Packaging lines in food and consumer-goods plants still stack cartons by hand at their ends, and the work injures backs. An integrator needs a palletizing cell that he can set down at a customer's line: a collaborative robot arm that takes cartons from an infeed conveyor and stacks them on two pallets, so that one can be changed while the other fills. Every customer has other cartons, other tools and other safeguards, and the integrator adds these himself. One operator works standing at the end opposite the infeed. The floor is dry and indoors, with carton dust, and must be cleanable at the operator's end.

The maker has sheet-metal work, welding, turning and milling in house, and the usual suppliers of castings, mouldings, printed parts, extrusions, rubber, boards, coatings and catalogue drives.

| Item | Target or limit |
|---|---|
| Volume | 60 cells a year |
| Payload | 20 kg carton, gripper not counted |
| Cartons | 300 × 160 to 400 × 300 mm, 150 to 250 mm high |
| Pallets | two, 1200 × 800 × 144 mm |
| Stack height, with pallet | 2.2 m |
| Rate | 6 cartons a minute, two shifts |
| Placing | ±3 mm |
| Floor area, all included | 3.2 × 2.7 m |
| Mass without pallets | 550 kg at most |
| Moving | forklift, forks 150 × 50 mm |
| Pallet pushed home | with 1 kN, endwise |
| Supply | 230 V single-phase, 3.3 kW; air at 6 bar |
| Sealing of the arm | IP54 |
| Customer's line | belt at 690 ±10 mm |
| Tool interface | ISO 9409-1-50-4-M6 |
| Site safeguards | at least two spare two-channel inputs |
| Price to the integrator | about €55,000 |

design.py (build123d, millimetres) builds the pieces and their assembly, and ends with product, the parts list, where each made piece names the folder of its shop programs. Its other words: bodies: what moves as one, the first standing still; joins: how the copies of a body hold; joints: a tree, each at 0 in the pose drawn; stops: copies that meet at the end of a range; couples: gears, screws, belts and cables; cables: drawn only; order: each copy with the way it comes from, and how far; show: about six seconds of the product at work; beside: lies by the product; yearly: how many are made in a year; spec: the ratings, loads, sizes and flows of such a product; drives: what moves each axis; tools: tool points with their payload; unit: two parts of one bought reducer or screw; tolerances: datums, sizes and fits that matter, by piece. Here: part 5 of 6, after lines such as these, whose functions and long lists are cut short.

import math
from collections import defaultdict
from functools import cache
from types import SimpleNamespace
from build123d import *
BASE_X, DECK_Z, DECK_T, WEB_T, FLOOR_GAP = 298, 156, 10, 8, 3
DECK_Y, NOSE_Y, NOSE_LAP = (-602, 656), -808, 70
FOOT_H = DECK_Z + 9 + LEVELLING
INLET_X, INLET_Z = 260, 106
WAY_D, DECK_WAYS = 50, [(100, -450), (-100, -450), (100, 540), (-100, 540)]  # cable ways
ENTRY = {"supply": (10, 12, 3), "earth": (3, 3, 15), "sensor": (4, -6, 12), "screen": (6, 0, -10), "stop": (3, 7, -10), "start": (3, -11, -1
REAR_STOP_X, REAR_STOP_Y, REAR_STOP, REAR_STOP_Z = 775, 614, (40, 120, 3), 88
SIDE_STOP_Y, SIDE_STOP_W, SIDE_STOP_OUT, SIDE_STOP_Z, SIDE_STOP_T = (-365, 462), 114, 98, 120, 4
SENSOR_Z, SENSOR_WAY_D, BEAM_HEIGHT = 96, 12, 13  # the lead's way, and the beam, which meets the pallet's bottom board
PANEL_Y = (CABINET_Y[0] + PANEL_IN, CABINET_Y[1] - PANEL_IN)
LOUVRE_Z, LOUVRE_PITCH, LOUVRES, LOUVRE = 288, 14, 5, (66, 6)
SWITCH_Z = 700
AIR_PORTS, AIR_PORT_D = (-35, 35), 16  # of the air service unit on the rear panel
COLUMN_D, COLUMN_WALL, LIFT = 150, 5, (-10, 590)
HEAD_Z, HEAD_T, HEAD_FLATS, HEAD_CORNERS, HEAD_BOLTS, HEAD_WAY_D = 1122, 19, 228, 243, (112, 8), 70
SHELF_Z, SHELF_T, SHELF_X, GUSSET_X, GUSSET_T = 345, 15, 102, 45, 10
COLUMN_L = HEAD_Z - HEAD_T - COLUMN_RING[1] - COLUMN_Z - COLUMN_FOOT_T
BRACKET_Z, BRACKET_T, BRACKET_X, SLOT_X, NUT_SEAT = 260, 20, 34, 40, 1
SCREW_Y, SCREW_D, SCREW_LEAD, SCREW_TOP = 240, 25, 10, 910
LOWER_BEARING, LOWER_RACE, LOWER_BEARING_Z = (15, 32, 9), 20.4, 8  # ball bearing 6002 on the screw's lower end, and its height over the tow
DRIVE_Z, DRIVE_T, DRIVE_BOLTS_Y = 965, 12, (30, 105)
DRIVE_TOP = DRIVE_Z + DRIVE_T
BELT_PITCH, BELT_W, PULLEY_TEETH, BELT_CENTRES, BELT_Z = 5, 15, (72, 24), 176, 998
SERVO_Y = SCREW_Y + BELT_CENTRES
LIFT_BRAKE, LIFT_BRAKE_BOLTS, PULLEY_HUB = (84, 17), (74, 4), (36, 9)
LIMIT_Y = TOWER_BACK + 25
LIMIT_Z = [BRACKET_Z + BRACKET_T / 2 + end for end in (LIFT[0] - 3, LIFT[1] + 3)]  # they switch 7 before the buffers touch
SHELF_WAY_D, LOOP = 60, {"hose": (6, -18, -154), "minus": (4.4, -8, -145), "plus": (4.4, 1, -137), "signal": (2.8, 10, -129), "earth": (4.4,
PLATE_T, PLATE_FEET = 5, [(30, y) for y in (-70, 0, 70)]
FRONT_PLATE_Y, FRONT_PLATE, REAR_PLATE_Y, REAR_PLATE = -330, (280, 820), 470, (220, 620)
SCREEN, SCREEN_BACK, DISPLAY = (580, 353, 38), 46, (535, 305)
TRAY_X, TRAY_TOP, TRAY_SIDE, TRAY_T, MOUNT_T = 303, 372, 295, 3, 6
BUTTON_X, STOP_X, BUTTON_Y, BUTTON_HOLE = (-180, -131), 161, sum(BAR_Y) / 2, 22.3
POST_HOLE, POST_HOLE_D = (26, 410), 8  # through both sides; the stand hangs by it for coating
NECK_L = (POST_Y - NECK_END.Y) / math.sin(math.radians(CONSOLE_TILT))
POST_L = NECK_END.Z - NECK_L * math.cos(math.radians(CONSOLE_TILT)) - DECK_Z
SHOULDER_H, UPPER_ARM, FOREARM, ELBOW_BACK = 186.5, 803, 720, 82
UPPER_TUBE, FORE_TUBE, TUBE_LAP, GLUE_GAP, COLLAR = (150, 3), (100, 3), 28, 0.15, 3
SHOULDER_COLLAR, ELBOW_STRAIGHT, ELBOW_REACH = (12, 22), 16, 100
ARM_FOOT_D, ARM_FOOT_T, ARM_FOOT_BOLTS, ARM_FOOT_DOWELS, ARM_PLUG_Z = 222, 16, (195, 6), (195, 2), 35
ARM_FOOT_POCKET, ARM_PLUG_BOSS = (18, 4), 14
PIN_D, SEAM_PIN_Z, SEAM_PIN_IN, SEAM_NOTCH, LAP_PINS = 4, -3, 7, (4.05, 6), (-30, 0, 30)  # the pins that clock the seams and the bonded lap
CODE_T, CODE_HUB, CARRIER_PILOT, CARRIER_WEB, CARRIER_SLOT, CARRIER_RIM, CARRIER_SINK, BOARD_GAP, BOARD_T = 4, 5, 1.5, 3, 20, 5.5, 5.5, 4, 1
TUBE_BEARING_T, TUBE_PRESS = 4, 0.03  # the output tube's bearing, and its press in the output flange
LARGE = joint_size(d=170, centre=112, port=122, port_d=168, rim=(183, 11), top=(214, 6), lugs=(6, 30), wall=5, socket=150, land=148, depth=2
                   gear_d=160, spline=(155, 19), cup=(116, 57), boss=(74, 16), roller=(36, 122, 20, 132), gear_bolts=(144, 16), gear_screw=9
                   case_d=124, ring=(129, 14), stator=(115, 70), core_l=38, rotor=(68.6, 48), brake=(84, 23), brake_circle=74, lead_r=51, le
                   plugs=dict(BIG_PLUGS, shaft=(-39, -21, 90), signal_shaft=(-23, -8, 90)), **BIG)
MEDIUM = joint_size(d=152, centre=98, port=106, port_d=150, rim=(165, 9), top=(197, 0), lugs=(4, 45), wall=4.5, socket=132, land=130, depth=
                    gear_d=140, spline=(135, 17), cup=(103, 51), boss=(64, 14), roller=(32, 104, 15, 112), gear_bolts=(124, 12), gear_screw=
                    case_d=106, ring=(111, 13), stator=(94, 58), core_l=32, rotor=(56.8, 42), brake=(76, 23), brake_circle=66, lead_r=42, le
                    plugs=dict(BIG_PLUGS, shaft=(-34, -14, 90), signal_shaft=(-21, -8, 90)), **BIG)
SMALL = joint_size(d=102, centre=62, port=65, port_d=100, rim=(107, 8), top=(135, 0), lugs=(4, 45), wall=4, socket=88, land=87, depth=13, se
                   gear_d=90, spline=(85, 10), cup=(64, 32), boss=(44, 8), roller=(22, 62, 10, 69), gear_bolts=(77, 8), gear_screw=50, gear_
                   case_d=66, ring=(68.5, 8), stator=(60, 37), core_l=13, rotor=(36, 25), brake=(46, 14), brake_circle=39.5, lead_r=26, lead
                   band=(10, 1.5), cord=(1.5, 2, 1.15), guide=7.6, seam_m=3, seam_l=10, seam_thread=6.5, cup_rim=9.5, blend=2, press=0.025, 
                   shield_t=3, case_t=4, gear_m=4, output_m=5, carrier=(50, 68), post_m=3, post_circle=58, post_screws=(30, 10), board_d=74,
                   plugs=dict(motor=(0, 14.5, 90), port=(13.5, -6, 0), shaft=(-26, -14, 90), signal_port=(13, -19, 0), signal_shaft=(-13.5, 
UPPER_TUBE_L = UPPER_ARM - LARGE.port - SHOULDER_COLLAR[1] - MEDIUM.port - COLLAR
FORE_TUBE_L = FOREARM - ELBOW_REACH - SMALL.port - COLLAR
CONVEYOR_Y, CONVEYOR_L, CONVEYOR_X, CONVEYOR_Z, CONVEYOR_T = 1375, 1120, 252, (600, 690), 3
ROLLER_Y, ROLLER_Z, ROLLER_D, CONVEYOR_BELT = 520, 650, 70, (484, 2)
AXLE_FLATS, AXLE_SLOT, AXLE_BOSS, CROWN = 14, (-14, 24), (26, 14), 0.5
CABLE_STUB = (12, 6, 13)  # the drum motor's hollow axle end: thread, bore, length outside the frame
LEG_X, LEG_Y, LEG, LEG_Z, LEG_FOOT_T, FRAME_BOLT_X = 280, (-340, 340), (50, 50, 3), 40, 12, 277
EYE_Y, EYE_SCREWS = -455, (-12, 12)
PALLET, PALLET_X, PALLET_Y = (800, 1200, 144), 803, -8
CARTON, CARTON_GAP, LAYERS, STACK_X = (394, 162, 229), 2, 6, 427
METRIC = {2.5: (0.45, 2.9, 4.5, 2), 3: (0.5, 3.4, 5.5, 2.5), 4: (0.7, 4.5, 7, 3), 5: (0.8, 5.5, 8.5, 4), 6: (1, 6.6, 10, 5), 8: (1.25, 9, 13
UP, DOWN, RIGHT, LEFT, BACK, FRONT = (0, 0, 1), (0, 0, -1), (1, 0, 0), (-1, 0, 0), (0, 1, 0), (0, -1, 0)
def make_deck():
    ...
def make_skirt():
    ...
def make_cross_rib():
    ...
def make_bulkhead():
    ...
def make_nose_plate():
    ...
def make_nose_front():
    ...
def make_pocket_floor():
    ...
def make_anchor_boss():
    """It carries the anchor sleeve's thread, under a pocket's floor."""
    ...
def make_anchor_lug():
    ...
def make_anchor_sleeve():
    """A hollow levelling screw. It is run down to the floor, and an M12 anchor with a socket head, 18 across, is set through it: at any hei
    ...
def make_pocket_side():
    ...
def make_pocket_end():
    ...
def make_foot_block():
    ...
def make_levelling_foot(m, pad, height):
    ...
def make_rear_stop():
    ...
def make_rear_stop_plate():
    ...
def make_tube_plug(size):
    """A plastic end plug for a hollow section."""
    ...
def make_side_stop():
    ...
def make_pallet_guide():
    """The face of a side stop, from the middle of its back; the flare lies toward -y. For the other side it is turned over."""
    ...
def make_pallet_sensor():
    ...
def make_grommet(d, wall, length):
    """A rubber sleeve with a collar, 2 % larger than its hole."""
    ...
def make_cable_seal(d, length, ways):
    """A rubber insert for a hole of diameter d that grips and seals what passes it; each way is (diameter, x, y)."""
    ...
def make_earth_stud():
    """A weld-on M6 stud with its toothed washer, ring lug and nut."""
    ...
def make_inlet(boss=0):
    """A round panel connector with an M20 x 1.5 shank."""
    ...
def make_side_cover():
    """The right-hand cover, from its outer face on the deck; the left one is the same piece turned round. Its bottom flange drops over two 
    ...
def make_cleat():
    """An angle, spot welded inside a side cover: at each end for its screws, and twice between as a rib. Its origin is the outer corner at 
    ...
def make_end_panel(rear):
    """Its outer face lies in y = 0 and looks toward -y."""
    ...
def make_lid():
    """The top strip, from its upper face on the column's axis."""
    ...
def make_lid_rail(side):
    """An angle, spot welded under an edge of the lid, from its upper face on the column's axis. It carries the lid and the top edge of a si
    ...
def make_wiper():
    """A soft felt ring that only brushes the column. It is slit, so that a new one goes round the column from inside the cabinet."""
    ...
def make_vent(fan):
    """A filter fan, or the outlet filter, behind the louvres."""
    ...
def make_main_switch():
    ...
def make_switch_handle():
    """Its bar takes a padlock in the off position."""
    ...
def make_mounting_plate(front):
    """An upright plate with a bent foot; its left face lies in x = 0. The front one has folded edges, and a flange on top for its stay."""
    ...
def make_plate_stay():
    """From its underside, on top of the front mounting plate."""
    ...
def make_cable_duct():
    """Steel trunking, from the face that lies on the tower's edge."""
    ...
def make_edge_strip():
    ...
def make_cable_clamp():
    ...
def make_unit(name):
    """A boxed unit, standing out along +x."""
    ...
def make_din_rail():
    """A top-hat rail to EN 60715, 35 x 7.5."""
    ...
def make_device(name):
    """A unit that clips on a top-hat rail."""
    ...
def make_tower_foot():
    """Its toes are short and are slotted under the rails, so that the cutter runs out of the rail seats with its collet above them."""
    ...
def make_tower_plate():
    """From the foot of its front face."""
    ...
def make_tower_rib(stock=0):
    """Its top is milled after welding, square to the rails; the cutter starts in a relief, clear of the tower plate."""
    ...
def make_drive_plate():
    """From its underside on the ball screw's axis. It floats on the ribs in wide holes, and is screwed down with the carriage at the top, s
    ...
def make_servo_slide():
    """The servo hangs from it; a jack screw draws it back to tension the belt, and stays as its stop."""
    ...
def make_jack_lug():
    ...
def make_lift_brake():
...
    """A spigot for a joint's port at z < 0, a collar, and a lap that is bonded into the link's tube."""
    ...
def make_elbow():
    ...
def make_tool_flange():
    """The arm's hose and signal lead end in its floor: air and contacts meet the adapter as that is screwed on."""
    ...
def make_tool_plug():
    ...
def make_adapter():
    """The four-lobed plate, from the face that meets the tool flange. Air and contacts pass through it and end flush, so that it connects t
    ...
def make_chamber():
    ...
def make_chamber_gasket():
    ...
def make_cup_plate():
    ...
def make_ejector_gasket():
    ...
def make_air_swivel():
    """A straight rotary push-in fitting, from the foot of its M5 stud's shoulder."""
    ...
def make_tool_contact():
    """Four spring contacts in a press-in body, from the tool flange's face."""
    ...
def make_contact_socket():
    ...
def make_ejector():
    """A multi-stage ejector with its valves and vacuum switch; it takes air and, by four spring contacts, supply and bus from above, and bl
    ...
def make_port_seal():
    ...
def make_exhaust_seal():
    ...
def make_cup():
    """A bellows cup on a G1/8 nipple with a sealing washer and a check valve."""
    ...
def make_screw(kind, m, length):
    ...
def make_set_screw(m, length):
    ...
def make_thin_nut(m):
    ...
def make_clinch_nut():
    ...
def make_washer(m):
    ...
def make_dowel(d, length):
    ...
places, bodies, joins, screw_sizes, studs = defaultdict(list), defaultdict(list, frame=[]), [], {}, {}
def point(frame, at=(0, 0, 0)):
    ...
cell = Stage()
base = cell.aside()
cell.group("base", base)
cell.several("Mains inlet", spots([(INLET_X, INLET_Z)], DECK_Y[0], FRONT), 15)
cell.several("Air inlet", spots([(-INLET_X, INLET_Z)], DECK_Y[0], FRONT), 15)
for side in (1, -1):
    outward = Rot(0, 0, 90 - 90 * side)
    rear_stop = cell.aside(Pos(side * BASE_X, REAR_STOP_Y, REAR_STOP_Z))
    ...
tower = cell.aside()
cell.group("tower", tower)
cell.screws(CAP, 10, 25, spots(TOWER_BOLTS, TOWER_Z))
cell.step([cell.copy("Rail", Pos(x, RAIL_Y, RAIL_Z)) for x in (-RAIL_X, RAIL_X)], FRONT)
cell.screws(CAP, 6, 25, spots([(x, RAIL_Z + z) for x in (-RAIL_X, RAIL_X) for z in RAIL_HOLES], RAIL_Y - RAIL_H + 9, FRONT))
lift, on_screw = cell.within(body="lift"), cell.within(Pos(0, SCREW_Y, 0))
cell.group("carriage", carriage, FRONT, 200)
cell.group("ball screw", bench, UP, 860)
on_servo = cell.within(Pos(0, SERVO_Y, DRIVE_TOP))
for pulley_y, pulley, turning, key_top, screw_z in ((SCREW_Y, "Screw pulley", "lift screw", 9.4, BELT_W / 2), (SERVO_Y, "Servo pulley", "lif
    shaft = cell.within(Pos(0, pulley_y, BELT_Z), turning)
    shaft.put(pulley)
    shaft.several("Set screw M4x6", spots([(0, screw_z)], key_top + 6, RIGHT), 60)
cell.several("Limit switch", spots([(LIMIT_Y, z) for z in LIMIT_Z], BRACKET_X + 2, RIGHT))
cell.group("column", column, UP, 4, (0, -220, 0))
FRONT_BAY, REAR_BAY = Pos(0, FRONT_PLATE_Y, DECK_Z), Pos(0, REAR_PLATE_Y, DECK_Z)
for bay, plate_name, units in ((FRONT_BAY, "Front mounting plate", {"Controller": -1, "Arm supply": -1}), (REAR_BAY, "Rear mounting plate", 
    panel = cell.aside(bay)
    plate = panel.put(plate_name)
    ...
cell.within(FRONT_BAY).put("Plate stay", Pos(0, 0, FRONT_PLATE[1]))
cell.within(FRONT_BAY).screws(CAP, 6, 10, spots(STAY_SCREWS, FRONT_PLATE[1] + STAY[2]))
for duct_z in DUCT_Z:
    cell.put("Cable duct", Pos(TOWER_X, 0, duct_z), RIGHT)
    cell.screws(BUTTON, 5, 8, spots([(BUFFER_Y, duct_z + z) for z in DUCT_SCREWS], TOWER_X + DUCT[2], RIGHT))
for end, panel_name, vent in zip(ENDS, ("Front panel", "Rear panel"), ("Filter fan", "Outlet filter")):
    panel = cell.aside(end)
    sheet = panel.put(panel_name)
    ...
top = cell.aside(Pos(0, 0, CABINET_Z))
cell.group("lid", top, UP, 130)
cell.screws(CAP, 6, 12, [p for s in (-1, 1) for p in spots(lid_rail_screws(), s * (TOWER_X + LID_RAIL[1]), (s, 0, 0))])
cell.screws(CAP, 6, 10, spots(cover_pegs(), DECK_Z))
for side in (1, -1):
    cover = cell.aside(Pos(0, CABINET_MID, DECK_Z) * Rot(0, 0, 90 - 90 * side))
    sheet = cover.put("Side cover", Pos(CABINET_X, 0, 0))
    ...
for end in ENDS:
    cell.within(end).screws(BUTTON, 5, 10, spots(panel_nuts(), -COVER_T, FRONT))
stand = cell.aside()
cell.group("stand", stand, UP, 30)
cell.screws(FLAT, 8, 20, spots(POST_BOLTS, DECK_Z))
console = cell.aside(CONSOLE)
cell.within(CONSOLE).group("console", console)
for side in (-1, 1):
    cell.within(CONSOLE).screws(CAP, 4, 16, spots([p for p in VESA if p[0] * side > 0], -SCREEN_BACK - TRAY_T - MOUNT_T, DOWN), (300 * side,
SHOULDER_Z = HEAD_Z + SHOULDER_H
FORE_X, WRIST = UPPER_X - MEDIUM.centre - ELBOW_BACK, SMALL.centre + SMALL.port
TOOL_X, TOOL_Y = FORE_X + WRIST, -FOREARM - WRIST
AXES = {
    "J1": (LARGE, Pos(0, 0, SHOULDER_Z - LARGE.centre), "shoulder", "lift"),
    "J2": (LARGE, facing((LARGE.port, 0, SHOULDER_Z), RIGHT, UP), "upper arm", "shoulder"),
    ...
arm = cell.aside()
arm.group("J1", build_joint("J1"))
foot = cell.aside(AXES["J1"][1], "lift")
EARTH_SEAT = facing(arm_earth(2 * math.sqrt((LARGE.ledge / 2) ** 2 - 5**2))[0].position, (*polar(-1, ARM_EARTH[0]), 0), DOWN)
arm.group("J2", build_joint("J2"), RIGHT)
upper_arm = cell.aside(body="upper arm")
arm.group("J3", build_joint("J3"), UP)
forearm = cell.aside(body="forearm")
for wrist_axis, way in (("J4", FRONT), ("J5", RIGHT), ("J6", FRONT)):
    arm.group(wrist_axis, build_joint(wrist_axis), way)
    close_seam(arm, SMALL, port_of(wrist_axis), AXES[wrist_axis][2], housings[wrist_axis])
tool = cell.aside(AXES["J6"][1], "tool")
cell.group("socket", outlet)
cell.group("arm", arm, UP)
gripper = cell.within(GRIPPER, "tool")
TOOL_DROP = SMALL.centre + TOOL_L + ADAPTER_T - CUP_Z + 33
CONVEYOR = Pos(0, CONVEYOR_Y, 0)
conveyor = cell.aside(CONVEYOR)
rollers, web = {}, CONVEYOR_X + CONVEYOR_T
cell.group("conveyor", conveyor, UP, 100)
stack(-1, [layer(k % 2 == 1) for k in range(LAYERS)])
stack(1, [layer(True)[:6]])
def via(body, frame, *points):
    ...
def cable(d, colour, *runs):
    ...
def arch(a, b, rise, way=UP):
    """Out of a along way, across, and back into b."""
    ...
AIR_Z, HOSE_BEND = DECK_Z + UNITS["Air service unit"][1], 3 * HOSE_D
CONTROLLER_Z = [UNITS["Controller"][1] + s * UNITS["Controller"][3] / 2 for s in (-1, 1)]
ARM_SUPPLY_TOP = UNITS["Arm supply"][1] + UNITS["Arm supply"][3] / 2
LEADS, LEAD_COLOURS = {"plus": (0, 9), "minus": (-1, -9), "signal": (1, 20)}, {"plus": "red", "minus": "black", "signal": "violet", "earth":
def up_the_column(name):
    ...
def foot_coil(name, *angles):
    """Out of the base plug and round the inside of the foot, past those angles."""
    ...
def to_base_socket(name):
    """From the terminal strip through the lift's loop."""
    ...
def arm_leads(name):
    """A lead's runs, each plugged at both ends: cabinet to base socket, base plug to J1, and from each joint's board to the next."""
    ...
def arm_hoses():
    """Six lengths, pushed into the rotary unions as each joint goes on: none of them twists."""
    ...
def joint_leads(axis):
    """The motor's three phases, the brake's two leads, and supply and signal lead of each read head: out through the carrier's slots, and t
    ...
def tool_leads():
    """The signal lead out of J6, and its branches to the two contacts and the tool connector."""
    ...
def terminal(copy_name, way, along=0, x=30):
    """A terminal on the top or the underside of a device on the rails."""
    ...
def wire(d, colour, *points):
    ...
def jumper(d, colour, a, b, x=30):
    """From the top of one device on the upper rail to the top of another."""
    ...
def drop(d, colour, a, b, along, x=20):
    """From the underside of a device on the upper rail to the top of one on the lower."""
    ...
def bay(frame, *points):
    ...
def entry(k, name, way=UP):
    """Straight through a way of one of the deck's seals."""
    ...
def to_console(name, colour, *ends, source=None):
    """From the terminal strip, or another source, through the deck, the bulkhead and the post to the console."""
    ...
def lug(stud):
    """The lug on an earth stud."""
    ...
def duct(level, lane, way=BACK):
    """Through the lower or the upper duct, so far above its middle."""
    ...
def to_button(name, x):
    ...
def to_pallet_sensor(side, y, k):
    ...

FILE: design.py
# Supply rails
#   230 V, 16 A: mains inlet, lockable main switch, breaker with earth-leakage trip, fed at its top; from its underside the logic supply, the arm supply and the servo drive.
#       They pass the carriage in two steel ducts.
#   Earth: inlet, deck stud, terminal strip; from there a wire of its own to each panel, cover, the lid and the tower, and a core in each mains cable.
#       A 6 mm2 core in the lift's loop goes to the carriage's stud, and on through the base plug to the arm's foot. Shelf, column, head and foot are bolted together on bare faces.
#   48 V bus, 62 A (arm supply, 10 mm2): 32 A breaker, the first poles of both contactors in series, terminal strip; from there the shunt regulator, and two 6 mm2 cores through the base plug and from board to board up to J3.
#       The breaker passes the seconds in which the joints draw their peak. On J3's board a 15 A fuse feeds the wrists, by two 2.5 mm2 cores.
#       By a lead to the supply's remote on/off input, the controller holds its output off until the contactors have closed; its soft start then charges the boards' 2.6 mF.
#   48 V release line, 2 A fuse at the terminal strip: the second poles of both contactors in series, then a core of the signal lead. It alone feeds the six brake coils and the gate drivers of all six bridges.
#   24 V, 20 A (logic supply, two 4 mm2 wires): through the terminal strip's fuses to safety relay, contactor coils, controller, fieldbus coupler, screen, fan, the servo drive's logic, both lift brakes, the drum motor and, by 1 A, the gripper.
#       Together they take 260 W, and 340 W while the drum motor starts, of 480.
# The signal lead has five 0.2 mm2 cores: CAN high and low, release, the gripper's 24 V and its return. From J6's board it goes on to the tool flange's two contacts, which feed the ejectors, and to the tool connector.
#   The CAN line is terminated at both ends: in the controller, and in the tool connector's cap, or in the tool that is plugged in instead.
# Each joint's board drives its motor (three half bridges; 55, 58 or 14 A peak) and its brake (a low-side switch, with a clamp that lets the coil's current fall fast), and reads both encoders. All leads are FEP-insulated fine strand.
# The servo drive runs the lift's motor and encoder, switches the brake in the motor and the brake on the screw, and reads both limit switches; if the belt parts, it sees the load fall off and closes both.
# Pallet and carton sensors are on the fieldbus coupler; so are the buttons and the drum motor's run signal, by way of the terminal strip.
# The emergency stop's two channels open the safety relay. It drops both contactors, the servo drive's safe torque off, the lift brakes' supply and the drum motor's enable.
#   With the release line open, no bridge can switch and all brakes close, whatever charge or braking energy is left on the bus. The ejectors keep their air, so the carton stays held.
#   Further two-channel inputs end on the terminal strip, for the scanners, gate and stop buttons that the site's risk assessment asks for; those aren't part of the cell.
#   To free a person, a 48 V battery box is plugged into the service connector at the arm's foot. Its lead joins release, return and CAN in the base plug, behind the open contactors.
#       Each board's logic is fed through two diodes, from the bus or from the release line, so the boards wake with the bus dead. While a button on the box is held, that joint opens its brake and shorts its motor, so that it gives way slowly.
# Air, 6 bar: inlet, service unit, hose from rotary union to rotary union, the swivel in the tool flange, a face seal, drilled ways in the adapter, both ejectors. Each empties one chamber and blows out through its cup plate; uncovered cups shut their check valves.
# But for the single wires of the 48 V bus, the 24 V feed, the joints and the earth, each line is a cable with all its cores; small plugs and splices aren't drawn
SWITCH_Y, SWITCH_TOP = PANEL_Y[1] - 35, DECK_Z + SWITCH_Z + 32
cables = [
    wire(9, "black", ((INLET_X, DECK_Y[0] + 12, INLET_Z), BACK), ((190, -520, 85), (-0.9, 0.4, 0)), *entry(0, "supply"), ((125, -370, 250), BACK), *duct(0, -14), ((130, 480, 275), BACK), ((100, SWITCH_Y + 10, 380), UP), ((90, SWITCH_Y + 5, 690), UP), ((0, SWITCH_Y, SWITCH_TOP - 64), UP)),
    wire(9, "black", ((0, SWITCH_Y, SWITCH_TOP), UP), ((60, 530, 930), (0.6, -0.8, 0)), *duct(1, 14, FRONT), ((136, -310, 804), FRONT), ((125, -400, 890), UP), ((80, -425, 950), (-0.94, -0.34, 0)), (terminal("Breaker-1", 1, -8), DOWN)),
    wire(5, "brown", *arch(terminal("Breaker-1", -1, 0, 60), terminal("Logic supply-1", -1, 0, 60), 28, DOWN)),
    drop(4.4, "red", "Contactor-1", "DC breaker-1", 0, 40),
    jumper(4.4, "red", "Contactor-1", "Contactor-2", 40),
    drop(4.4, "red", "Contactor-2", "Terminal strip-1", -10, 30),
    drop(2, "violet", "Contactor-1", "Terminal strip-1", -30, 12),
    jumper(2, "violet", "Contactor-1", "Contactor-2", 12),
    drop(2, "violet", "Contactor-2", "Terminal strip-1", 20, 12),
    jumper(2, "blue", "Contactor-1", "Safety relay-1", 55),
    jumper(2, "blue", "Contactor-2", "Safety relay-1", 25),
    drop(3.4, "blue", "Logic supply-1", "Terminal strip-1", 45),
    drop(3.4, "white", "Logic supply-1", "Terminal strip-1", 45, 30),
    drop(3, "yellow", "Safety relay-1", "Terminal strip-1", 25, 28),
    drop(2, "blue", "Safety relay-1", "Fieldbus coupler-1", -30, 40),
    wire(3, "green", ((INLET_X, DECK_Y[0] + 12, INLET_Z - 7), BACK), ((190, -510, 70), (-0.9, 0.4, 0)), *entry(0, "earth"), ((115, -330, 215), BACK), (lug("deck"), DOWN)),
    wire(3, "green", (terminal("Terminal strip-1", -1, 50, 20), DOWN), (lug("deck"), DOWN)),
    wire(4.4, "green", (terminal("Terminal strip-1", -1, 13, 20), DOWN), ((105, -290, 330), (0.3, 0.6, -0.74)), *duct(0, -3), ((105, 400, 255), LEFT), (lug("tower"), FRONT)),
    cable(LOOP["earth"][0], "green", to_base_socket("earth"), via("lift", Location(), (lug("carriage"), UP))),
    cable(LOOP["earth"][0], "green", via("lift", Location(), (lug("carriage"), DOWN), ((12, 26, 298), (0.3, -0.95, 0))), up_the_column("earth")),
    cable(LOOP["earth"][0], "green", foot_coil("earth", 180, 230, 275, 320, 365), via("lift", AXES["J1"][1] * EARTH_SEAT, ((0, 14, 4.6), FRONT))),
    wire(3, "green", (terminal("Terminal strip-1", -1, 43, 10), DOWN), ((100, -270, 590), (0.7, 0.7, 0)), ((136, -250, 700), UP), *duct(1, -16), ((120, 480, 770), BACK), (lug("Rear panel"), BACK)),
    wire(3, "green", (terminal("Terminal strip-1", -1, -42, 28), DOWN), ((60, -450, 570), FRONT), ((45, -490, 610), LEFT), ((-20, -492, 660), (-0.7, 0, 0.7)), (lug("Front panel"), FRONT)),
    wire(3, "green", (terminal("Terminal strip-1", 1, -48, 28), UP), ((100, -460, 760), UP), ((100, -460, 960), UP), (lug("lid"), UP)),
    wire(3, "green", (terminal("Terminal strip-1", -1, 28, 28), DOWN), ((130, -200, 470), BACK), ((135, 0, 420), BACK), (lug("cover 1"), RIGHT)),
    wire(3, "green", (terminal("Terminal strip-1", -1, 20, 12), DOWN), ((0, FRONT_PLATE_Y - 34, DECK_Z + 432), LEFT), ((-130, -200, 470), BACK), ((-135, 0, 420), BACK), (lug("cover -1"), LEFT)),
    wire(4, "blue", *arch(terminal("Terminal strip-1", 1, 35, 10), terminal("Fieldbus coupler-1", 1, -15, 10), 25)),
    cable(6, "black", bay(FRONT_BAY, ((-25, -45, ARM_SUPPLY_TOP), UP), ((0, -70, 424), RIGHT)), bay(Location(), (terminal("Terminal strip-1", -1, -35, 25), UP))),
    cable(6, "red", bay(FRONT_BAY, ((-40, -70, ARM_SUPPLY_TOP), UP), ((0, -92, 430), RIGHT)), bay(Location(), (terminal("DC breaker-1", -1, 0, 35), UP))),
    cable(4, "yellow", bay(Location(), (terminal("Terminal strip-1", -1, 52, 28), DOWN), ((75, -295, 580), (0.8, 0.6, 0)), ((126, -245, 660), UP), ((126, -240, 730), UP), *duct(1, -8)), bay(REAR_BAY, ((50, -30, 555), DOWN))),
    cable(6, "brown", bay(Location(), (terminal("Breaker-1", -1, 8, 40), DOWN)), bay(FRONT_BAY, ((85, -20, 520), DOWN), ((45, -20, 432), LEFT), ((-10, -20, 432), LEFT), ((-40, -20, ARM_SUPPLY_TOP), DOWN))),
    cable(6, "brown", bay(Location(), (terminal("Breaker-1", -1, -8, 40), DOWN), ((115, -390, 770), BACK), *duct(1, 2)), bay(REAR_BAY, ((35, -50, 555), DOWN))),
    cable(4, "blue", bay(Location(), (terminal("Terminal strip-1", -1, 35, 20), DOWN)), bay(FRONT_BAY, ((0, -45, 438), LEFT), ((-35, -45, CONTROLLER_Z[0]), UP))),
    cable(4, "grey", bay(FRONT_BAY, ((-35, 40, CONTROLLER_Z[0]), DOWN), ((-35, 40, ARM_SUPPLY_TOP), DOWN))),
    cable(4, "green", bay(Location(), (terminal("Fieldbus coupler-1", -1, 40, 30), DOWN)), bay(FRONT_BAY, ((0, 92, 425), LEFT), ((-35, 60, CONTROLLER_Z[0]), UP))),
    cable(4, "green", bay(FRONT_BAY, ((-35, 70, CONTROLLER_Z[1]), UP), ((-140, 200, 720), BACK)), bay(Location(), ((-140, 470, 800), BACK), ((-20, 525, 800), RIGHT)), bay(REAR_BAY, ((35, 60, 555), DOWN))),
    cable(4, "purple", bay(Location(), (terminal("Terminal strip-1", -1, 8, 28), DOWN)), bay(FRONT_BAY, ((0, -60, 428), LEFT), ((-50, -60, CONTROLLER_Z[0]), UP))),
    cable(10, "red", bay(Location(), (terminal("Terminal strip-1", -1, -22, 28), DOWN), ((100, -330, 400), (0.3, 0.3, -0.9)), *duct(0, 10)), bay(REAR_BAY, ((50, -20, 170), LEFT))),
    cable(7, "orange", bay(REAR_BAY, ((35, -10, 555), UP)), bay(Location(), ((20, SERVO_Y + 90, 830), UP), ((0, SERVO_Y + 54, DRIVE_TOP - 105), FRONT))),
    cable(5, "green", bay(REAR_BAY, ((35, 20, 555), UP)), bay(Location(), ((20, SERVO_Y + 105, 850), UP), ((0, SERVO_Y + 54, DRIVE_TOP - 75), FRONT))),
    cable(4, "blue", bay(REAR_BAY, ((55, -65, 555), UP)), bay(Location(), ((110, 330, 860), UP), ((105, SCREW_Y, 960), UP), ((80, SCREW_Y, DRIVE_TOP + 7), LEFT), ((LIFT_BRAKE[0] / 2, SCREW_Y, DRIVE_TOP + 7), LEFT))),
    *[cable(4, "grey", bay(Location(), ((BRACKET_X + 52, LIMIT_Y, z), RIGHT), ((108, LIMIT_Y + 25, z), BACK), ((105, 300, z), BACK)), bay(REAR_BAY, ((PLATE_T + 60, -70, 420 + 80 * k), LEFT))) for k, z in enumerate(LIMIT_Z)],
    wire(3, "blue", (terminal("Terminal strip-1", -1, -48, 20), DOWN), ((50, -440, 580), FRONT), ((45, -495, 550), (-0.5, 0, -0.87)), ((20, PANEL_Y[0] + 22, DECK_Z + LOUVRE_Z + 46), DOWN)),
    *[to_pallet_sensor(side, y, k) for k, (side, y) in enumerate((s, y) for s in (1, -1) for y in SIDE_STOP_Y)],
    to_console("screen", "black", ((0, 0, SCREEN_BACK + TRAY_T - SCREEN[2]), UP)),
    to_console("data", "green", ((ENTRY["data"][1], 0, SCREEN_BACK + TRAY_T - SCREEN[2]), UP), source=bay(FRONT_BAY, ((-35, -80, CONTROLLER_Z[0]), DOWN), ((0, -78, 438), RIGHT), ((70, -90, 330), DOWN))),
    to_button("stop", STOP_X), to_button("start", BUTTON_X[0]), to_button("reset", BUTTON_X[1]),
    *[cable(d, "black", bay(CONVEYOR, *start), bay(Location(), ((x, 760, 3), FRONT), ((x, DECK_Y[1] - 4, 12), FRONT), *entry(3, "screen" if d > 4 else "data"), ((-141, 420, DECK_Z + 8 * d), FRONT), ((-141, -120, DECK_Z + 8 * d), FRONT)), bay(FRONT_BAY, ((-90, 50, 380), UP), ((0, way, 432), RIGHT)),
            bay(Location(), (end, UP)))
      for d, x, way, end, start in ((5, -110, 14, terminal("Terminal strip-1", -1, 46, 30), [((-web - CABLE_STUB[2], -ROLLER_Y, ROLLER_Z), LEFT), ((-web - CABLE_STUB[2] - 40, -ROLLER_Y, ROLLER_Z - 40), DOWN), ((-web - 40, -ROLLER_Y, 400), DOWN)]), (4, -120, 70, terminal("Fieldbus coupler-1", -1, 20, 42), [((-CONVEYOR_X - 26, EYE_Y, ROLLER_Z + 54), LEFT), ((-CONVEYOR_X - 50, EYE_Y, 560), DOWN)]))],
    wire(10, "blue", ((-INLET_X, DECK_Y[0] + 12, INLET_Z), BACK), ((-190, -520, 85), (0.9, 0.4, 0)), *entry(1, "supply"), ((-135, -380, 250), BACK), ((-138, 470, 250), BACK), ((-60, 595, 290), RIGHT), ((AIR_PORTS[1], 580, 380), UP), ((AIR_PORTS[1], PANEL_Y[1] - 46, AIR_Z - 32), UP), ((AIR_PORTS[1], PANEL_Y[1] - 14, AIR_Z), BACK)),
    *[lead for name in LEADS for lead in arm_leads(name)],
    *arm_hoses(),
    cable(4, "black", foot_coil("service", 180, 225), via("lift", Location(), ((0, -LARGE.port_d / 2 + 12, HEAD_Z + ARM_PLUG_Z), FRONT))),
    *[lead for axis in AXES for lead in joint_leads(axis)],
    *tool_leads(),
]

# ================================================================ Motion
def reach(x, y, z, height=0, tilt=0):
    """The joint values that bring the cups, level and square to the cell, to a point; the lift stands at height."""
    ahead = math.sqrt(x * x + y * y - TOOL_X**2)
    swing = (math.degrees(math.atan2(y, x) - math.atan2(-ahead, TOOL_X)) + 120) % 360 - 120
    out, rise = ahead - WRIST, z + TOOL_DROP - SHOULDER_Z - height
    span = math.hypot(out, rise)
    lean = math.degrees(math.atan2(out, rise) - math.acos((UPPER_ARM**2 + span**2 - FOREARM**2) / (2 * UPPER_ARM * span)))
    bend = 90 - math.degrees(math.acos((UPPER_ARM**2 + FOREARM**2 - span**2) / (2 * UPPER_ARM * FOREARM)))
    return {name: round(v, 1) for name, v in dict(lift=height, J1=swing, J2=lean, J3=bend, J4=-lean - bend, J5=tilt, J6=-swing).items()}


PICK = (0, CONVEYOR_Y - ROLLER_Y + 260, ROLLER_Z + ROLLER_D / 2 + CONVEYOR_BELT[1] + CARTON[2])
PLACE = (STACK_X + 2 * CARTON[1] + CARTON[0] / 2 + 10, -300, PALLET[2] + CARTON[2])
show = [
    {"move": {**reach(*PICK[:2], 1450), "conveyor": 720}, "seconds": 2.2},
    {"move": reach(*PICK), "seconds": 0.8},
    {"move": reach(*PICK[:2], 1350), "seconds": 0.7},
    {"move": reach(*PLACE[:2], 900), "seconds": 1.3},
    {"move": reach(*PLACE), "seconds": 0.8},
    {"move": reach(700, -600, 1750, 150, 25), "seconds": 1.6},
    {"move": reach(-780, -250, 1800, 320), "seconds": 1.8},
]
# J3 goes 175 each way from stretched. The controller keeps the arm off the cabinet and off itself.
RANGES = {"J1": (-360, 360), "J2": (-360, 360), "J3": (-265, 85), "J4": (-360, 360), "J5": (-360, 360), "J6": (-360, 360)}
LINKS = ["lift", "shoulder", "upper arm", "forearm", "wrist 1", "wrist 2", "tool"]
AXIS_WAYS = {"J1": UP, "J2": RIGHT, "J3": RIGHT, "J4": RIGHT, "J5": BACK, "J6": UP}
# Rated is the motor's continuous torque through the reducer at 75 %: 5.9 x 160, 3.4 x 120 and 0.6 x 160 Nm. It is under the reducers' permitted mean torque (819, 586 and 140 Nm) and over what the weight asks at full stretch.
# Peak is the drives' current limit (55, 58 and 14 A), under the reducers' repeated peak torque. The brakes hold 1120, 480 and 128 Nm.
# The output bearings take 1100 Nm of tilt with a static safety of 2.8 (J1, J2); J1 stands under 700 Nm at full stretch.
RATINGS = {LARGE: dict(rated=700, peak=1100, speed=90), MEDIUM: dict(rated=306, peak=590, speed=180), SMALL: dict(rated=72, peak=150, speed=180)}


def copies(piece, name):
    return [place * piece for place in places[name]]


if __name__ == "__main__":
    assembly = Compound(children=[
        *copies(make_deck(), "Deck"),  # Deck
        *copies(make_nose_plate(), "Nose plate"),  # Nose plate
        *copies(make_skirt(), "Skirt"),  # Skirt
        *copies(make_bulkhead(), "Bulkhead"),  # Bulkhead
        *copies(make_cross_rib(), "Cross rib"),  # Cross rib
        *copies(make_pocket_side(), "Pocket side"),  # Pocket side
        *copies(make_pocket_end(), "Pocket end"),  # Pocket end
        *copies(make_pocket_floor(), "Pocket floor"),  # Pocket floor
        *copies(make_anchor_boss(), "Anchor boss"),  # Anchor boss
        *copies(make_anchor_lug(), "Anchor lug"),  # Anchor lug
        *copies(make_nose_front(), "Nose front"),  # Nose front
        *copies(make_foot_block(), "Foot block"),  # Foot block
        *copies(make_earth_stud(), "Earth stud"),  # Earth stud
        *copies(make_cable_seal(WAY_D, DECK_T + 2, [(d + 0.1, x, y) for d, x, y in ENTRY.values()]), "Deck seal"),  # Deck seal
        *copies(make_grommet(WAY_D, 3, 9), "Grommet"),  # Grommet
        *copies(make_levelling_foot(16, 70, FOOT_H), "Levelling foot"),  # Levelling foot
        *copies(make_thin_nut(16), "Thin nut M16"),  # Thin nut M16
        *copies(make_anchor_sleeve(), "Anchor sleeve"),  # Anchor sleeve
        *copies(make_inlet(), "Mains inlet"),  # Mains inlet
        *copies(make_inlet(), "Air inlet"),  # Air inlet
        *copies(make_rear_stop_plate(), "Rear stop plate"),  # Rear stop plate
        *copies(make_rear_stop(), "Rear stop"),  # Rear stop
        *copies(make_tube_plug(REAR_STOP), "Rear stop plug"),  # Rear stop plug
        *copies(make_side_stop(), "Side stop"),  # Side stop
        *copies(make_pallet_guide(), "Pallet guide"),  # Pallet guide
        *copies(make_grommet(SENSOR_WAY_D, 2, SIDE_STOP_T + WEB_T), "Sensor grommet"),  # Sensor grommet
        *copies(make_pallet_sensor(), "Pallet sensor"),  # Pallet sensor
        *copies(make_tower_foot(), "Tower foot"),  # Tower foot
        *copies(make_tower_plate(), "Tower plate"),  # Tower plate
        *copies(make_tower_rib(), "Tower rib"),  # Tower rib
        *copies(make_rail(), "Rail"),  # Rail
        *copies(make_rail_block(), "Rail block"),  # Rail block
        *copies(make_lower_bearing(), "Floating bearing unit"),  # Floating bearing unit
        *copies(make_lower_outer_ring(), "Floating bearing outer ring"),  # Floating bearing outer ring
        *copies(make_inner_ring(LOWER_BEARING[0], LOWER_RACE, LOWER_BEARING[2]), "Floating bearing ring"),  # Floating bearing ring
        *copies(make_circlip(), "Circlip"),  # Circlip
        *copies(make_carriage_plate(), "Carriage plate"),  # Carriage plate
        *copies(make_shelf(), "Shelf"),  # Shelf
        *copies(make_shelf_gusset(), "Shelf gusset"),  # Shelf gusset
        *copies(make_nut_bracket(), "Nut bracket"),  # Nut bracket
        *copies(make_buffer(), "Buffer"),  # Buffer
        *copies(make_cable_seal(SHELF_WAY_D, SHELF_T, [(d + 0.1, x, 0) for d, x, _ in LOOP.values()]), "Shelf seal"),  # Shelf seal
        *copies(make_ball_screw(), "Ball screw"),  # Ball screw
        *copies(make_ball_nut(), "Ball nut"),  # Ball nut
        *copies(make_upper_bearing(), "Fixed bearing unit"),  # Fixed bearing unit
        *copies(make_inner_ring(20, 30, DRIVE_Z - SCREW_TOP), "Fixed bearing ring"),  # Fixed bearing ring
        *copies(make_lock_nut(), "Lock nut"),  # Lock nut
        *copies(make_drive_plate(), "Drive plate"),  # Drive plate
        *copies(make_jack_lug(), "Jack lug"),  # Jack lug
        *copies(make_servo_slide(), "Servo slide"),  # Servo slide
        *copies(make_lift_brake(), "Lift brake"),  # Lift brake
        *copies(make_lift_brake_disc(), "Lift brake disc"),  # Lift brake disc
        *copies(make_servo(), "Lift servo"),  # Lift servo
        *copies(make_servo_rotor(), "Lift servo rotor"),  # Lift servo rotor
        *copies(make_washer(6), "Washer M6"),  # Washer M6
        *copies(make_pulley(PULLEY_TEETH[0], 15, 5), "Screw pulley"),  # Screw pulley
        *copies(make_set_screw(4, 6), "Set screw M4x6"),  # Set screw M4x6
        *copies(make_pulley(PULLEY_TEETH[1], 19, 6, PULLEY_HUB), "Servo pulley"),  # Servo pulley
        *copies(make_belt(*map(pulley_d, PULLEY_TEETH), BELT_CENTRES, BELT_W, 1.8), "Lift belt"),  # Lift belt
        *copies(make_limit_switch(), "Limit switch"),  # Limit switch
        *copies(make_tube((COLUMN_D, COLUMN_WALL), COLUMN_L), "Column"),  # Column
        *copies(make_column_foot(), "Column foot"),  # Column foot
        *copies(make_column_ring(), "Column ring"),  # Column ring
        *copies(make_cable_duct(), "Cable duct"),  # Cable duct
        *copies(make_mounting_plate(True), "Front mounting plate"),  # Front mounting plate
        *copies(make_edge_strip(), "Edge strip"),  # Edge strip
        *copies(make_cable_clamp(), "Cable clamp"),  # Cable clamp
        *copies(make_unit("Controller"), "Controller"),  # Controller
        *copies(make_unit("Arm supply"), "Arm supply"),  # Arm supply
        *copies(make_din_rail(), "DIN rail"),  # DIN rail
        *copies(make_device("Breaker"), "Breaker"),  # Breaker
        *copies(make_device("Contactor"), "Contactor"),  # Contactor
        *copies(make_device("Safety relay"), "Safety relay"),  # Safety relay
        *copies(make_device("Logic supply"), "Logic supply"),  # Logic supply
        *copies(make_device("DC breaker"), "DC breaker"),  # DC breaker
        *copies(make_device("Terminal strip"), "Terminal strip"),  # Terminal strip
        *copies(make_device("Fieldbus coupler"), "Fieldbus coupler"),  # Fieldbus coupler
        *copies(make_mounting_plate(False), "Rear mounting plate"),  # Rear mounting plate
        *copies(make_plate_stay(), "Plate stay"),  # Plate stay
        *copies(make_unit("Servo drive"), "Servo drive"),  # Servo drive
        *copies(make_unit("Shunt regulator"), "Shunt regulator"),  # Shunt regulator
        *copies(make_unit("Air service unit"), "Air service unit"),  # Air service unit
        *copies(make_end_panel(False), "Front panel"),  # Front panel
        *copies(make_clinch_nut(), "Clinch nut M5"),  # Clinch nut M5
        *copies(make_vent(True), "Filter fan"),  # Filter fan
        *copies(make_end_panel(True), "Rear panel"),  # Rear panel
        *copies(make_vent(False), "Outlet filter"),  # Outlet filter
        *copies(make_main_switch(), "Main switch"),  # Main switch
        *copies(make_switch_handle(), "Switch handle"),  # Switch handle
        *copies(make_lid(), "Lid"),  # Lid
        *copies(make_lid_rail(1), "Right lid rail"),  # Right lid rail
        *copies(make_lid_rail(-1), "Left lid rail"),  # Left lid rail
        *copies(make_wiper(), "Wiper"),  # Wiper
        *copies(make_side_cover(), "Side cover"),  # Side cover
        *copies(make_cleat(), "Cleat"),  # Cleat
        *copies(make_post_foot(), "Post foot"),  # Post foot
        *copies(make_post(POST_L, POST_HOLE), "Post"),  # Post
        *copies(make_post_gusset(), "Post gusset"),  # Post gusset
        *copies(make_post(NECK_L), "Post neck"),  # Post neck
        *copies(make_screen_mount(), "Screen mount"),  # Screen mount
        *copies(make_tray(), "Tray"),  # Tray
        *copies(make_button_bar(), "Button bar"),  # Button bar
        *copies(make_button(False), "Push button"),  # Push button
        *copies(make_button(True), "Emergency stop"),  # Emergency stop
        *copies(make_button_nut(), "Button nut"),  # Button nut
        *copies(make_screen(), "Screen"),  # Screen
        *copies(make_motor_case(LARGE), "Shoulder motor case"),  # Shoulder motor case
        *copies(make_dowel(PIN_D, 10), "Dowel 4x10"),  # Dowel 4x10
        *copies(make_wave_spring(LARGE), "Large wave spring"),  # Large wave spring
        *copies(make_outer_ring(LARGE), "Large bearing outer ring"),  # Large bearing outer ring
        *copies(make_inner_ring(LARGE.bearing[0], LARGE.bearing[0] + 3.8, LARGE.bearing[2]), "Large bearing inner ring"),  # Large bearing inner ring
        *copies(make_stator(LARGE), "Shoulder stator"),  # Shoulder stator
        *copies(make_rotor_shaft(LARGE), "Shoulder rotor shaft"),  # Shoulder rotor shaft
        *copies(make_rotor(LARGE), "Shoulder rotor"),  # Shoulder rotor
        *copies(make_front_shield(LARGE), "Shoulder front shield"),  # Shoulder front shield
        *copies(make_brake(LARGE), "Shoulder brake"),  # Shoulder brake
        *copies(make_brake_disc(LARGE), "Shoulder brake disc"),  # Shoulder brake disc
        *copies(make_housing(LARGE), "Shoulder housing"),  # Shoulder housing
        *copies(make_circular_spline(LARGE), "Shoulder circular spline"),  # Shoulder circular spline
        *copies(make_flexspline(LARGE), "Shoulder flexspline"),  # Shoulder flexspline
        *copies(make_wave_generator(LARGE), "Shoulder wave generator"),  # Shoulder wave generator
        *copies(make_gear_case(LARGE), "Shoulder gear case"),  # Shoulder gear case
        *copies(make_roller_outer_ring(LARGE), "Shoulder output bearing outer ring"),  # Shoulder output bearing outer ring
        *copies(make_roller_inner_ring(LARGE), "Shoulder output bearing inner ring"),  # Shoulder output bearing inner ring
        *copies(make_output_flange(LARGE), "Shoulder output flange"),  # Shoulder output flange
        *copies(make_output_tube(LARGE), "Shoulder output tube"),  # Shoulder output tube
        *copies(make_lip_seal(LARGE), "Shoulder lip seal"),  # Shoulder lip seal
        *copies(make_o_ring(LARGE), "Shoulder O-ring"),  # Shoulder O-ring
        *copies(make_motor_code_ring(LARGE), "Large motor code ring"),  # Large motor code ring
        *copies(make_hub_seal(LARGE), "Large hub seal"),  # Large hub seal
        *copies(make_union_holder(LARGE), "Large union holder"),  # Large union holder
        *copies(make_air_union(), "Air union"),  # Air union
        *copies(make_encoder_carrier(LARGE), "Large encoder carrier"),  # Large encoder carrier
        *copies(make_tube_bearing(LARGE), "Large tube bearing outer ring"),  # Large tube bearing outer ring
        *copies(make_inner_ring(LARGE.tube[0], tube_race(LARGE), TUBE_BEARING_T), "Large tube bearing inner ring"),  # Large tube bearing inner ring
        *copies(make_cable_tie(LARGE), "Large cable tie"),  # Large cable tie
        *copies(make_read_head(True), "Motor read head"),  # Motor read head
        *copies(make_read_head(False), "Output read head"),  # Output read head
        *copies(make_output_code_ring(LARGE), "Large output code ring"),  # Large output code ring
        *copies(make_set_screw(3, 5), "Set screw M3x5"),  # Set screw M3x5
        *copies(make_heat_pad(LARGE), "Large heat pad"),  # Large heat pad
        *copies(make_spacer(4.3, 8, BOARD_GAP), "Spacer M4"),  # Spacer M4
        *copies(make_drive_board(LARGE), "Shoulder drive board"),  # Shoulder drive board
        *copies(make_power_plug("MR60"), "Plug pair MR60"),  # Plug pair MR60
        *copies(make_power_plug("XT60"), "Plug pair XT60"),  # Plug pair XT60
        *copies(make_band(LARGE), "Shoulder band"),  # Shoulder band
        *copies(make_link_tube(UPPER_TUBE, UPPER_TUBE_L, 90), "Upper arm tube"),  # Upper arm tube
        *copies(make_tube_fitting(LARGE, UPPER_TUBE, SHOULDER_COLLAR, 90), "Shoulder fitting"),  # Shoulder fitting
        *copies(make_dowel(PIN_D, 8), "Dowel 4x8"),  # Dowel 4x8
        *copies(make_tube_fitting(MEDIUM, UPPER_TUBE, (COLLAR,), 270), "Elbow fitting"),  # Elbow fitting
        *copies(make_o_ring(MEDIUM), "Elbow O-ring"),  # Elbow O-ring
        *copies(make_motor_case(MEDIUM), "Elbow motor case"),  # Elbow motor case
        *copies(make_stator(MEDIUM), "Elbow stator"),  # Elbow stator
        *copies(make_rotor_shaft(MEDIUM), "Elbow rotor shaft"),  # Elbow rotor shaft
        *copies(make_rotor(MEDIUM), "Elbow rotor"),  # Elbow rotor
        *copies(make_front_shield(MEDIUM), "Elbow front shield"),  # Elbow front shield
        *copies(make_brake(MEDIUM), "Elbow brake"),  # Elbow brake
        *copies(make_brake_disc(MEDIUM), "Elbow brake disc"),  # Elbow brake disc
        *copies(make_housing(MEDIUM), "Elbow housing"),  # Elbow housing
        *copies(make_circular_spline(MEDIUM), "Elbow circular spline"),  # Elbow circular spline
        *copies(make_flexspline(MEDIUM), "Elbow flexspline"),  # Elbow flexspline
        *copies(make_wave_generator(MEDIUM), "Elbow wave generator"),  # Elbow wave generator
        *copies(make_gear_case(MEDIUM), "Elbow gear case"),  # Elbow gear case
        *copies(make_roller_outer_ring(MEDIUM), "Elbow output bearing outer ring"),  # Elbow output bearing outer ring
        *copies(make_roller_inner_ring(MEDIUM), "Elbow output bearing inner ring"),  # Elbow output bearing inner ring
        *copies(make_output_flange(MEDIUM), "Elbow output flange"),  # Elbow output flange
        *copies(make_output_tube(MEDIUM), "Elbow output tube"),  # Elbow output tube
        *copies(make_lip_seal(MEDIUM), "Elbow lip seal"),  # Elbow lip seal
        *copies(make_union_holder(MEDIUM), "Elbow union holder"),  # Elbow union holder
        *copies(make_drive_board(MEDIUM), "Elbow drive board"),  # Elbow drive board
        *copies(make_power_plug("XT30"), "Plug pair XT30"),  # Plug pair XT30
        *copies(make_band(MEDIUM), "Elbow band"),  # Elbow band
        *copies(make_link_tube(FORE_TUBE, FORE_TUBE_L, 270), "Forearm tube"),  # Forearm tube
        *copies(make_elbow(), "Elbow"),  # Elbow
        *copies(make_tube_fitting(SMALL, FORE_TUBE, (COLLAR,), 270), "Wrist fitting"),  # Wrist fitting
        *copies(make_o_ring(SMALL), "Wrist O-ring"),  # Wrist O-ring
        *copies(make_motor_case(SMALL), "Wrist motor case"),  # Wrist motor case
        *copies(make_wave_spring(SMALL), "Small wave spring"),  # Small wave spring
        *copies(make_outer_ring(SMALL), "Small bearing outer ring"),  # Small bearing outer ring
        *copies(make_inner_ring(SMALL.bearing[0], SMALL.bearing[0] + 3.8, SMALL.bearing[2]), "Small bearing inner ring"),  # Small bearing inner ring
        *copies(make_stator(SMALL), "Wrist stator"),  # Wrist stator
        *copies(make_rotor_shaft(SMALL), "Wrist rotor shaft"),  # Wrist rotor shaft
        *copies(make_rotor(SMALL), "Wrist rotor"),  # Wrist rotor
        *copies(make_front_shield(SMALL), "Wrist front shield"),  # Wrist front shield
        *copies(make_brake(SMALL), "Wrist brake"),  # Wrist brake
        *copies(make_brake_disc(SMALL), "Wrist brake disc"),  # Wrist brake disc
        *copies(make_housing(SMALL), "Wrist housing"),  # Wrist housing
        *copies(make_circular_spline(SMALL), "Wrist circular spline"),  # Wrist circular spline
        *copies(make_flexspline(SMALL), "Wrist flexspline"),  # Wrist flexspline
        *copies(make_wave_generator(SMALL), "Wrist wave generator"),  # Wrist wave generator
        *copies(make_gear_case(SMALL), "Wrist gear case"),  # Wrist gear case
        *copies(make_roller_outer_ring(SMALL), "Wrist output bearing outer ring"),  # Wrist output bearing outer ring
        *copies(make_roller_inner_ring(SMALL), "Wrist output bearing inner ring"),  # Wrist output bearing inner ring
        *copies(make_output_flange(SMALL), "Wrist output flange"),  # Wrist output flange
        *copies(make_output_tube(SMALL), "Wrist output tube"),  # Wrist output tube
        *copies(make_lip_seal(SMALL), "Wrist lip seal"),  # Wrist lip seal
        *copies(make_motor_code_ring(SMALL), "Small motor code ring"),  # Small motor code ring
        *copies(make_hub_seal(SMALL), "Small hub seal"),  # Small hub seal
        *copies(make_union_holder(SMALL), "Small union holder"),  # Small union holder
        *copies(make_encoder_carrier(SMALL), "Small encoder carrier"),  # Small encoder carrier
        *copies(make_tube_bearing(SMALL), "Small tube bearing outer ring"),  # Small tube bearing outer ring
        *copies(make_inner_ring(SMALL.tube[0], tube_race(SMALL), TUBE_BEARING_T), "Small tube bearing inner ring"),  # Small tube bearing inner ring
        *copies(make_cable_tie(SMALL), "Small cable tie"),  # Small cable tie
        *copies(make_output_code_ring(SMALL), "Small output code ring"),  # Small output code ring
        *copies(make_heat_pad(SMALL), "Small heat pad"),  # Small heat pad
        *copies(make_spacer(3.2, 6, BOARD_GAP), "Spacer M3"),  # Spacer M3
        *copies(make_drive_board(SMALL), "Wrist drive board"),  # Wrist drive board
        *copies(make_power_plug("MR30"), "Plug pair MR30"),  # Plug pair MR30
        *copies(make_band(SMALL), "Wrist band"),  # Wrist band
        *copies(make_tool_flange(), "Tool flange"),  # Tool flange
        *copies(make_tool_plug(), "Tool connector"),  # Tool connector
        *copies(make_tool_contact(), "Tool contact"),  # Tool contact
        *copies(make_cap_gasket(LARGE), "Shoulder cap gasket"),  # Shoulder cap gasket
        *copies(make_cap(LARGE), "Shoulder cap"),  # Shoulder cap
        *copies(make_cap_gasket(MEDIUM), "Elbow cap gasket"),  # Elbow cap gasket
        *copies(make_cap(MEDIUM), "Elbow cap"),  # Elbow cap
        *copies(make_cap_gasket(SMALL), "Wrist cap gasket"),  # Wrist cap gasket
        *copies(make_cap(SMALL), "Wrist cap"),  # Wrist cap
        *copies(make_column_head(), "Column head"),  # Column head
        *copies(make_dowel(6, 24), "Dowel 6x24"),  # Dowel 6x24
        *copies(make_arm_foot(), "Arm foot"),  # Arm foot
        *copies(make_earth_lug(), "Earth lug"),  # Earth lug
        *copies(make_socket_plate(), "Socket plate"),  # Socket plate
        *copies(make_base_socket(), "Base socket"),  # Base socket
        *copies(make_base_plug(), "Base plug"),  # Base plug
        *copies(make_inlet(ARM_PLUG_BOSS), "Arm connector"),  # Arm connector
        *copies(make_dowel(6, 12), "Dowel 6x12"),  # Dowel 6x12
        *copies(make_adapter(), "Adapter"),  # Adapter
        *copies(make_set_screw(5, 6), "Set screw M5x6"),  # Set screw M5x6
        *copies(make_air_swivel(), "Air swivel"),  # Air swivel
        *copies(make_contact_socket(), "Contact socket"),  # Contact socket
        *copies(make_chamber(), "Chamber"),  # Chamber
        *copies(make_ejector_gasket(), "Ejector gasket"),  # Ejector gasket
        *copies(make_ejector(), "Ejector"),  # Ejector
        *copies(make_port_seal(), "Port seal"),  # Port seal
        *copies(make_exhaust_seal(), "Exhaust seal"),  # Exhaust seal
        *copies(make_chamber_gasket(), "Chamber gasket"),  # Chamber gasket
        *copies(make_cup_plate(), "Cup plate"),  # Cup plate
        *copies(make_cup(), "Suction cup"),  # Suction cup
        *copies(make_cross_beam(), "Cross beam"),  # Cross beam
        *copies(make_saddle(), "Saddle"),  # Saddle
        *copies(make_leg(), "Leg"),  # Leg
        *copies(make_leg_foot(), "Leg foot"),  # Leg foot
        *copies(make_tube_plug(LEG), "Beam plug"),  # Beam plug
        *copies(make_thin_nut(12), "Thin nut M12"),  # Thin nut M12
        *copies(make_levelling_foot(12, 56, 65), "Conveyor foot"),  # Conveyor foot
        *copies(make_conveyor_frame(), "Conveyor frame"),  # Conveyor frame
        *copies(make_take_up_lug(), "Take-up lug"),  # Take-up lug
        *copies(make_slider_bed(), "Slider bed"),  # Slider bed
        *copies(make_roller_axle(True), "Drum motor axle"),  # Drum motor axle
        *copies(make_roller_shell(), "Drum motor shell"),  # Drum motor shell
        *copies(make_roller_axle(False), "Idler roller axle"),  # Idler roller axle
        *copies(make_roller_shell(), "Idler roller shell"),  # Idler roller shell
        *copies(make_spacer(10.5, *AXLE_BOSS), "Axle boss"),  # Axle boss
        *copies(make_thin_nut(8), "Thin nut M8"),  # Thin nut M8
        *copies(make_washer(12), "Washer M12"),  # Washer M12
        *copies(make_belt(ROLLER_D, ROLLER_D, 2 * ROLLER_Y, *CONVEYOR_BELT), "Conveyor belt"),  # Conveyor belt
        *copies(make_photo_eye(), "Carton sensor"),  # Carton sensor
        *copies(make_pallet(), "Pallet"),  # Pallet
        *copies(make_carton(), "Carton"),  # Carton
        *copies(make_screw("ISO10642", 3, 10), "Countersunk screw M3x10"),  # Countersunk screw M3x10
        *copies(make_screw("ISO10642", 4, 25), "Countersunk screw M4x25"),  # Countersunk screw M4x25

        *copies(make_screw("ISO10642", 5, 16), "Countersunk screw M5x16"),  # Countersunk screw M5x16
        *copies(make_screw("ISO10642", 6, 16), "Countersunk screw M6x16"),  # Countersunk screw M6x16
        *copies(make_screw("ISO10642", 6, 25), "Countersunk screw M6x25"),  # Countersunk screw M6x25
        *copies(make_screw("ISO10642", 8, 20), "Countersunk screw M8x20"),  # Countersunk screw M8x20
        *copies(make_screw("ISO4762", 2.5, 12), "Cap screw M2.5x12"),  # Cap screw M2.5x12
        *copies(make_screw("ISO4762", 2.5, 20), "Cap screw M2.5x20"),  # Cap screw M2.5x20
        *copies(make_screw("ISO4762", 3, 6), "Cap screw M3x6"),  # Cap screw M3x6
        *copies(make_screw("ISO4762", 3, 12), "Cap screw M3x12"),  # Cap screw M3x12
        *copies(make_screw("ISO4762", 3, 30), "Cap screw M3x30"),  # Cap screw M3x30
        *copies(make_screw("ISO4762", 4, 8), "Cap screw M4x8"),  # Cap screw M4x8
        *copies(make_screw("ISO4762", 4, 16), "Cap screw M4x16"),  # Cap screw M4x16
        *copies(make_screw("ISO4762", 4, 30), "Cap screw M4x30"),  # Cap screw M4x30
        *copies(make_screw("ISO4762", 4, 40), "Cap screw M4x40"),  # Cap screw M4x40
        *copies(make_screw("ISO4762", 4, 50), "Cap screw M4x50"),  # Cap screw M4x50
        *copies(make_screw("ISO4762", 5, 12), "Cap screw M5x12"),  # Cap screw M5x12
        *copies(make_screw("ISO4762", 5, 25), "Cap screw M5x25"),  # Cap screw M5x25
        *copies(make_screw("ISO4762", 6, 10), "Cap screw M6x10"),  # Cap screw M6x10
        *copies(make_screw("ISO4762", 6, 12), "Cap screw M6x12"),  # Cap screw M6x12
        *copies(make_screw("ISO4762", 6, 16), "Cap screw M6x16"),  # Cap screw M6x16
        *copies(make_screw("ISO4762", 6, 18), "Cap screw M6x18"),  # Cap screw M6x18
        *copies(make_screw("ISO4762", 6, 20), "Cap screw M6x20"),  # Cap screw M6x20
        *copies(make_screw("ISO4762", 6, 25), "Cap screw M6x25"),  # Cap screw M6x25
        *copies(make_screw("ISO4762", 6, 30), "Cap screw M6x30"),  # Cap screw M6x30
        *copies(make_screw("ISO4762", 6, 80), "Cap screw M6x80"),  # Cap screw M6x80
        *copies(make_screw("ISO4762", 6, 90), "Cap screw M6x90"),  # Cap screw M6x90
        *copies(make_screw("ISO4762", 8, 12), "Cap screw M8x12"),  # Cap screw M8x12
        *copies(make_screw("ISO4762", 8, 16), "Cap screw M8x16"),  # Cap screw M8x16
        *copies(make_screw("ISO4762", 8, 20), "Cap screw M8x20"),  # Cap screw M8x20
        *copies(make_screw("ISO4762", 8, 25), "Cap screw M8x25"),  # Cap screw M8x25
        *copies(make_screw("ISO4762", 8, 35), "Cap screw M8x35"),  # Cap screw M8x35
        *copies(make_screw("ISO4762", 8, 40), "Cap screw M8x40"),  # Cap screw M8x40
        *copies(make_screw("ISO4762", 10, 25), "Cap screw M10x25"),  # Cap screw M10x25
        *copies(make_screw("ISO7380", 3, 10), "Button screw M3x10"),  # Button screw M3x10
        *copies(make_screw("ISO7380", 3, 12), "Button screw M3x12"),  # Button screw M3x12
        *copies(make_screw("ISO7380", 4, 10), "Button screw M4x10"),  # Button screw M4x10
        *copies(make_screw("ISO7380", 4, 12), "Button screw M4x12"),  # Button screw M4x12
        *copies(make_screw("ISO7380", 5, 6), "Button screw M5x6"),  # Button screw M5x6
        *copies(make_screw("ISO7380", 5, 8), "Button screw M5x8"),  # Button screw M5x8
        *copies(make_screw("ISO7380", 5, 10), "Button screw M5x10"),  # Button screw M5x10
        *copies(make_screw("ISO7380", 6, 20), "Button screw M6x20"),  # Button screw M6x20
        *copies(make_screw("ISO7380", 10, 30), "Button screw M10x30"),  # Button screw M10x30
        *copies(make_screw("ISO7380", 10, 35), "Button screw M10x35"),  # Button screw M10x35
    ])

STEEL, SHEET, GALVANISED, STAINLESS = "mild steel S235", "steel DC01", "galvanised steel DX51D", "stainless steel 304"
ALUMINIUM, CASTING, RUBBER = "aluminium 6061-T6", "aluminium A356", "rubber EPDM"
RED, BLACK, DARK, GREY, ZINC = "#c5342d paint", "#161617 paint", "#333436 paint", "#74767a plastic", "zinc steel"


def made(folder, material, finish, **more):
    return {"folder": folder, "material": material, "finish": finish, **more}


def bought(name, finish, grams=None, **more):
    return {"bought": name, "finish": finish, **({"grams": grams} if grams else {}), **more}


def tapped(where, d, depth, pitch=None):
    return [{"male": False, "d": d, "pitch": pitch or METRIC[d][0], "from": point(at), "to": point(at, (0, 0, -depth))} for at in where]


def male(d, start, end, pitch=None):
    return [{"male": True, "d": d, "pitch": pitch or METRIC[d][0], "from": [0, 0, start], "to": [0, 0, end]}]


def hinge(name, on, moves, at, axis, **more):
    return {"name": name, "type": "hinge", "on": on, "moves": moves, "at": at, "axis": axis, **more}


product = {
    "name": "Two-pallet collaborative palletizing cell, 20 kg",
    "yearly": 60,
    "pieces": {
        "Deck": made("deck", STEEL, BLACK),
        "Nose plate": made("nose_plate", STEEL, BLACK),
        "Skirt": made("skirt", STEEL, BLACK),
        "Bulkhead": made("bulkhead", STEEL, BLACK),
        "Cross rib": made("cross_rib", STEEL, BLACK),
        "Pocket side": made("pocket_side", STEEL, BLACK),
        "Pocket end": made("pocket_end", STEEL, BLACK),
        "Pocket floor": made("pocket_floor", STEEL, BLACK),
        "Anchor boss": made("anchor_boss", STEEL, BLACK),
        "Anchor lug": made("anchor_lug", STEEL, BLACK),
        "Nose front": made("nose_front", STEEL, BLACK),
        "Foot block": made("foot_block", STEEL, ZINC),
        "Earth stud": bought("weld-on earth stud M6 with toothed washer, ring lug and nut", "steel", 16, material=STEEL),
        "Deck seal": bought("eight-way membrane cable entry with strain relief for a 50 mm hole", "black rubber", 28, material=RUBBER),
        "Grommet": bought("cable grommet for a 50 mm hole", "black rubber", 9, material=RUBBER),
        "Levelling foot": bought("levelling foot M16 x 157, pad 70", ZINC, 490, threads=male(16, FOOT_H, 16)),
        "Thin nut M16": bought("ISO4035 M16", ZINC),
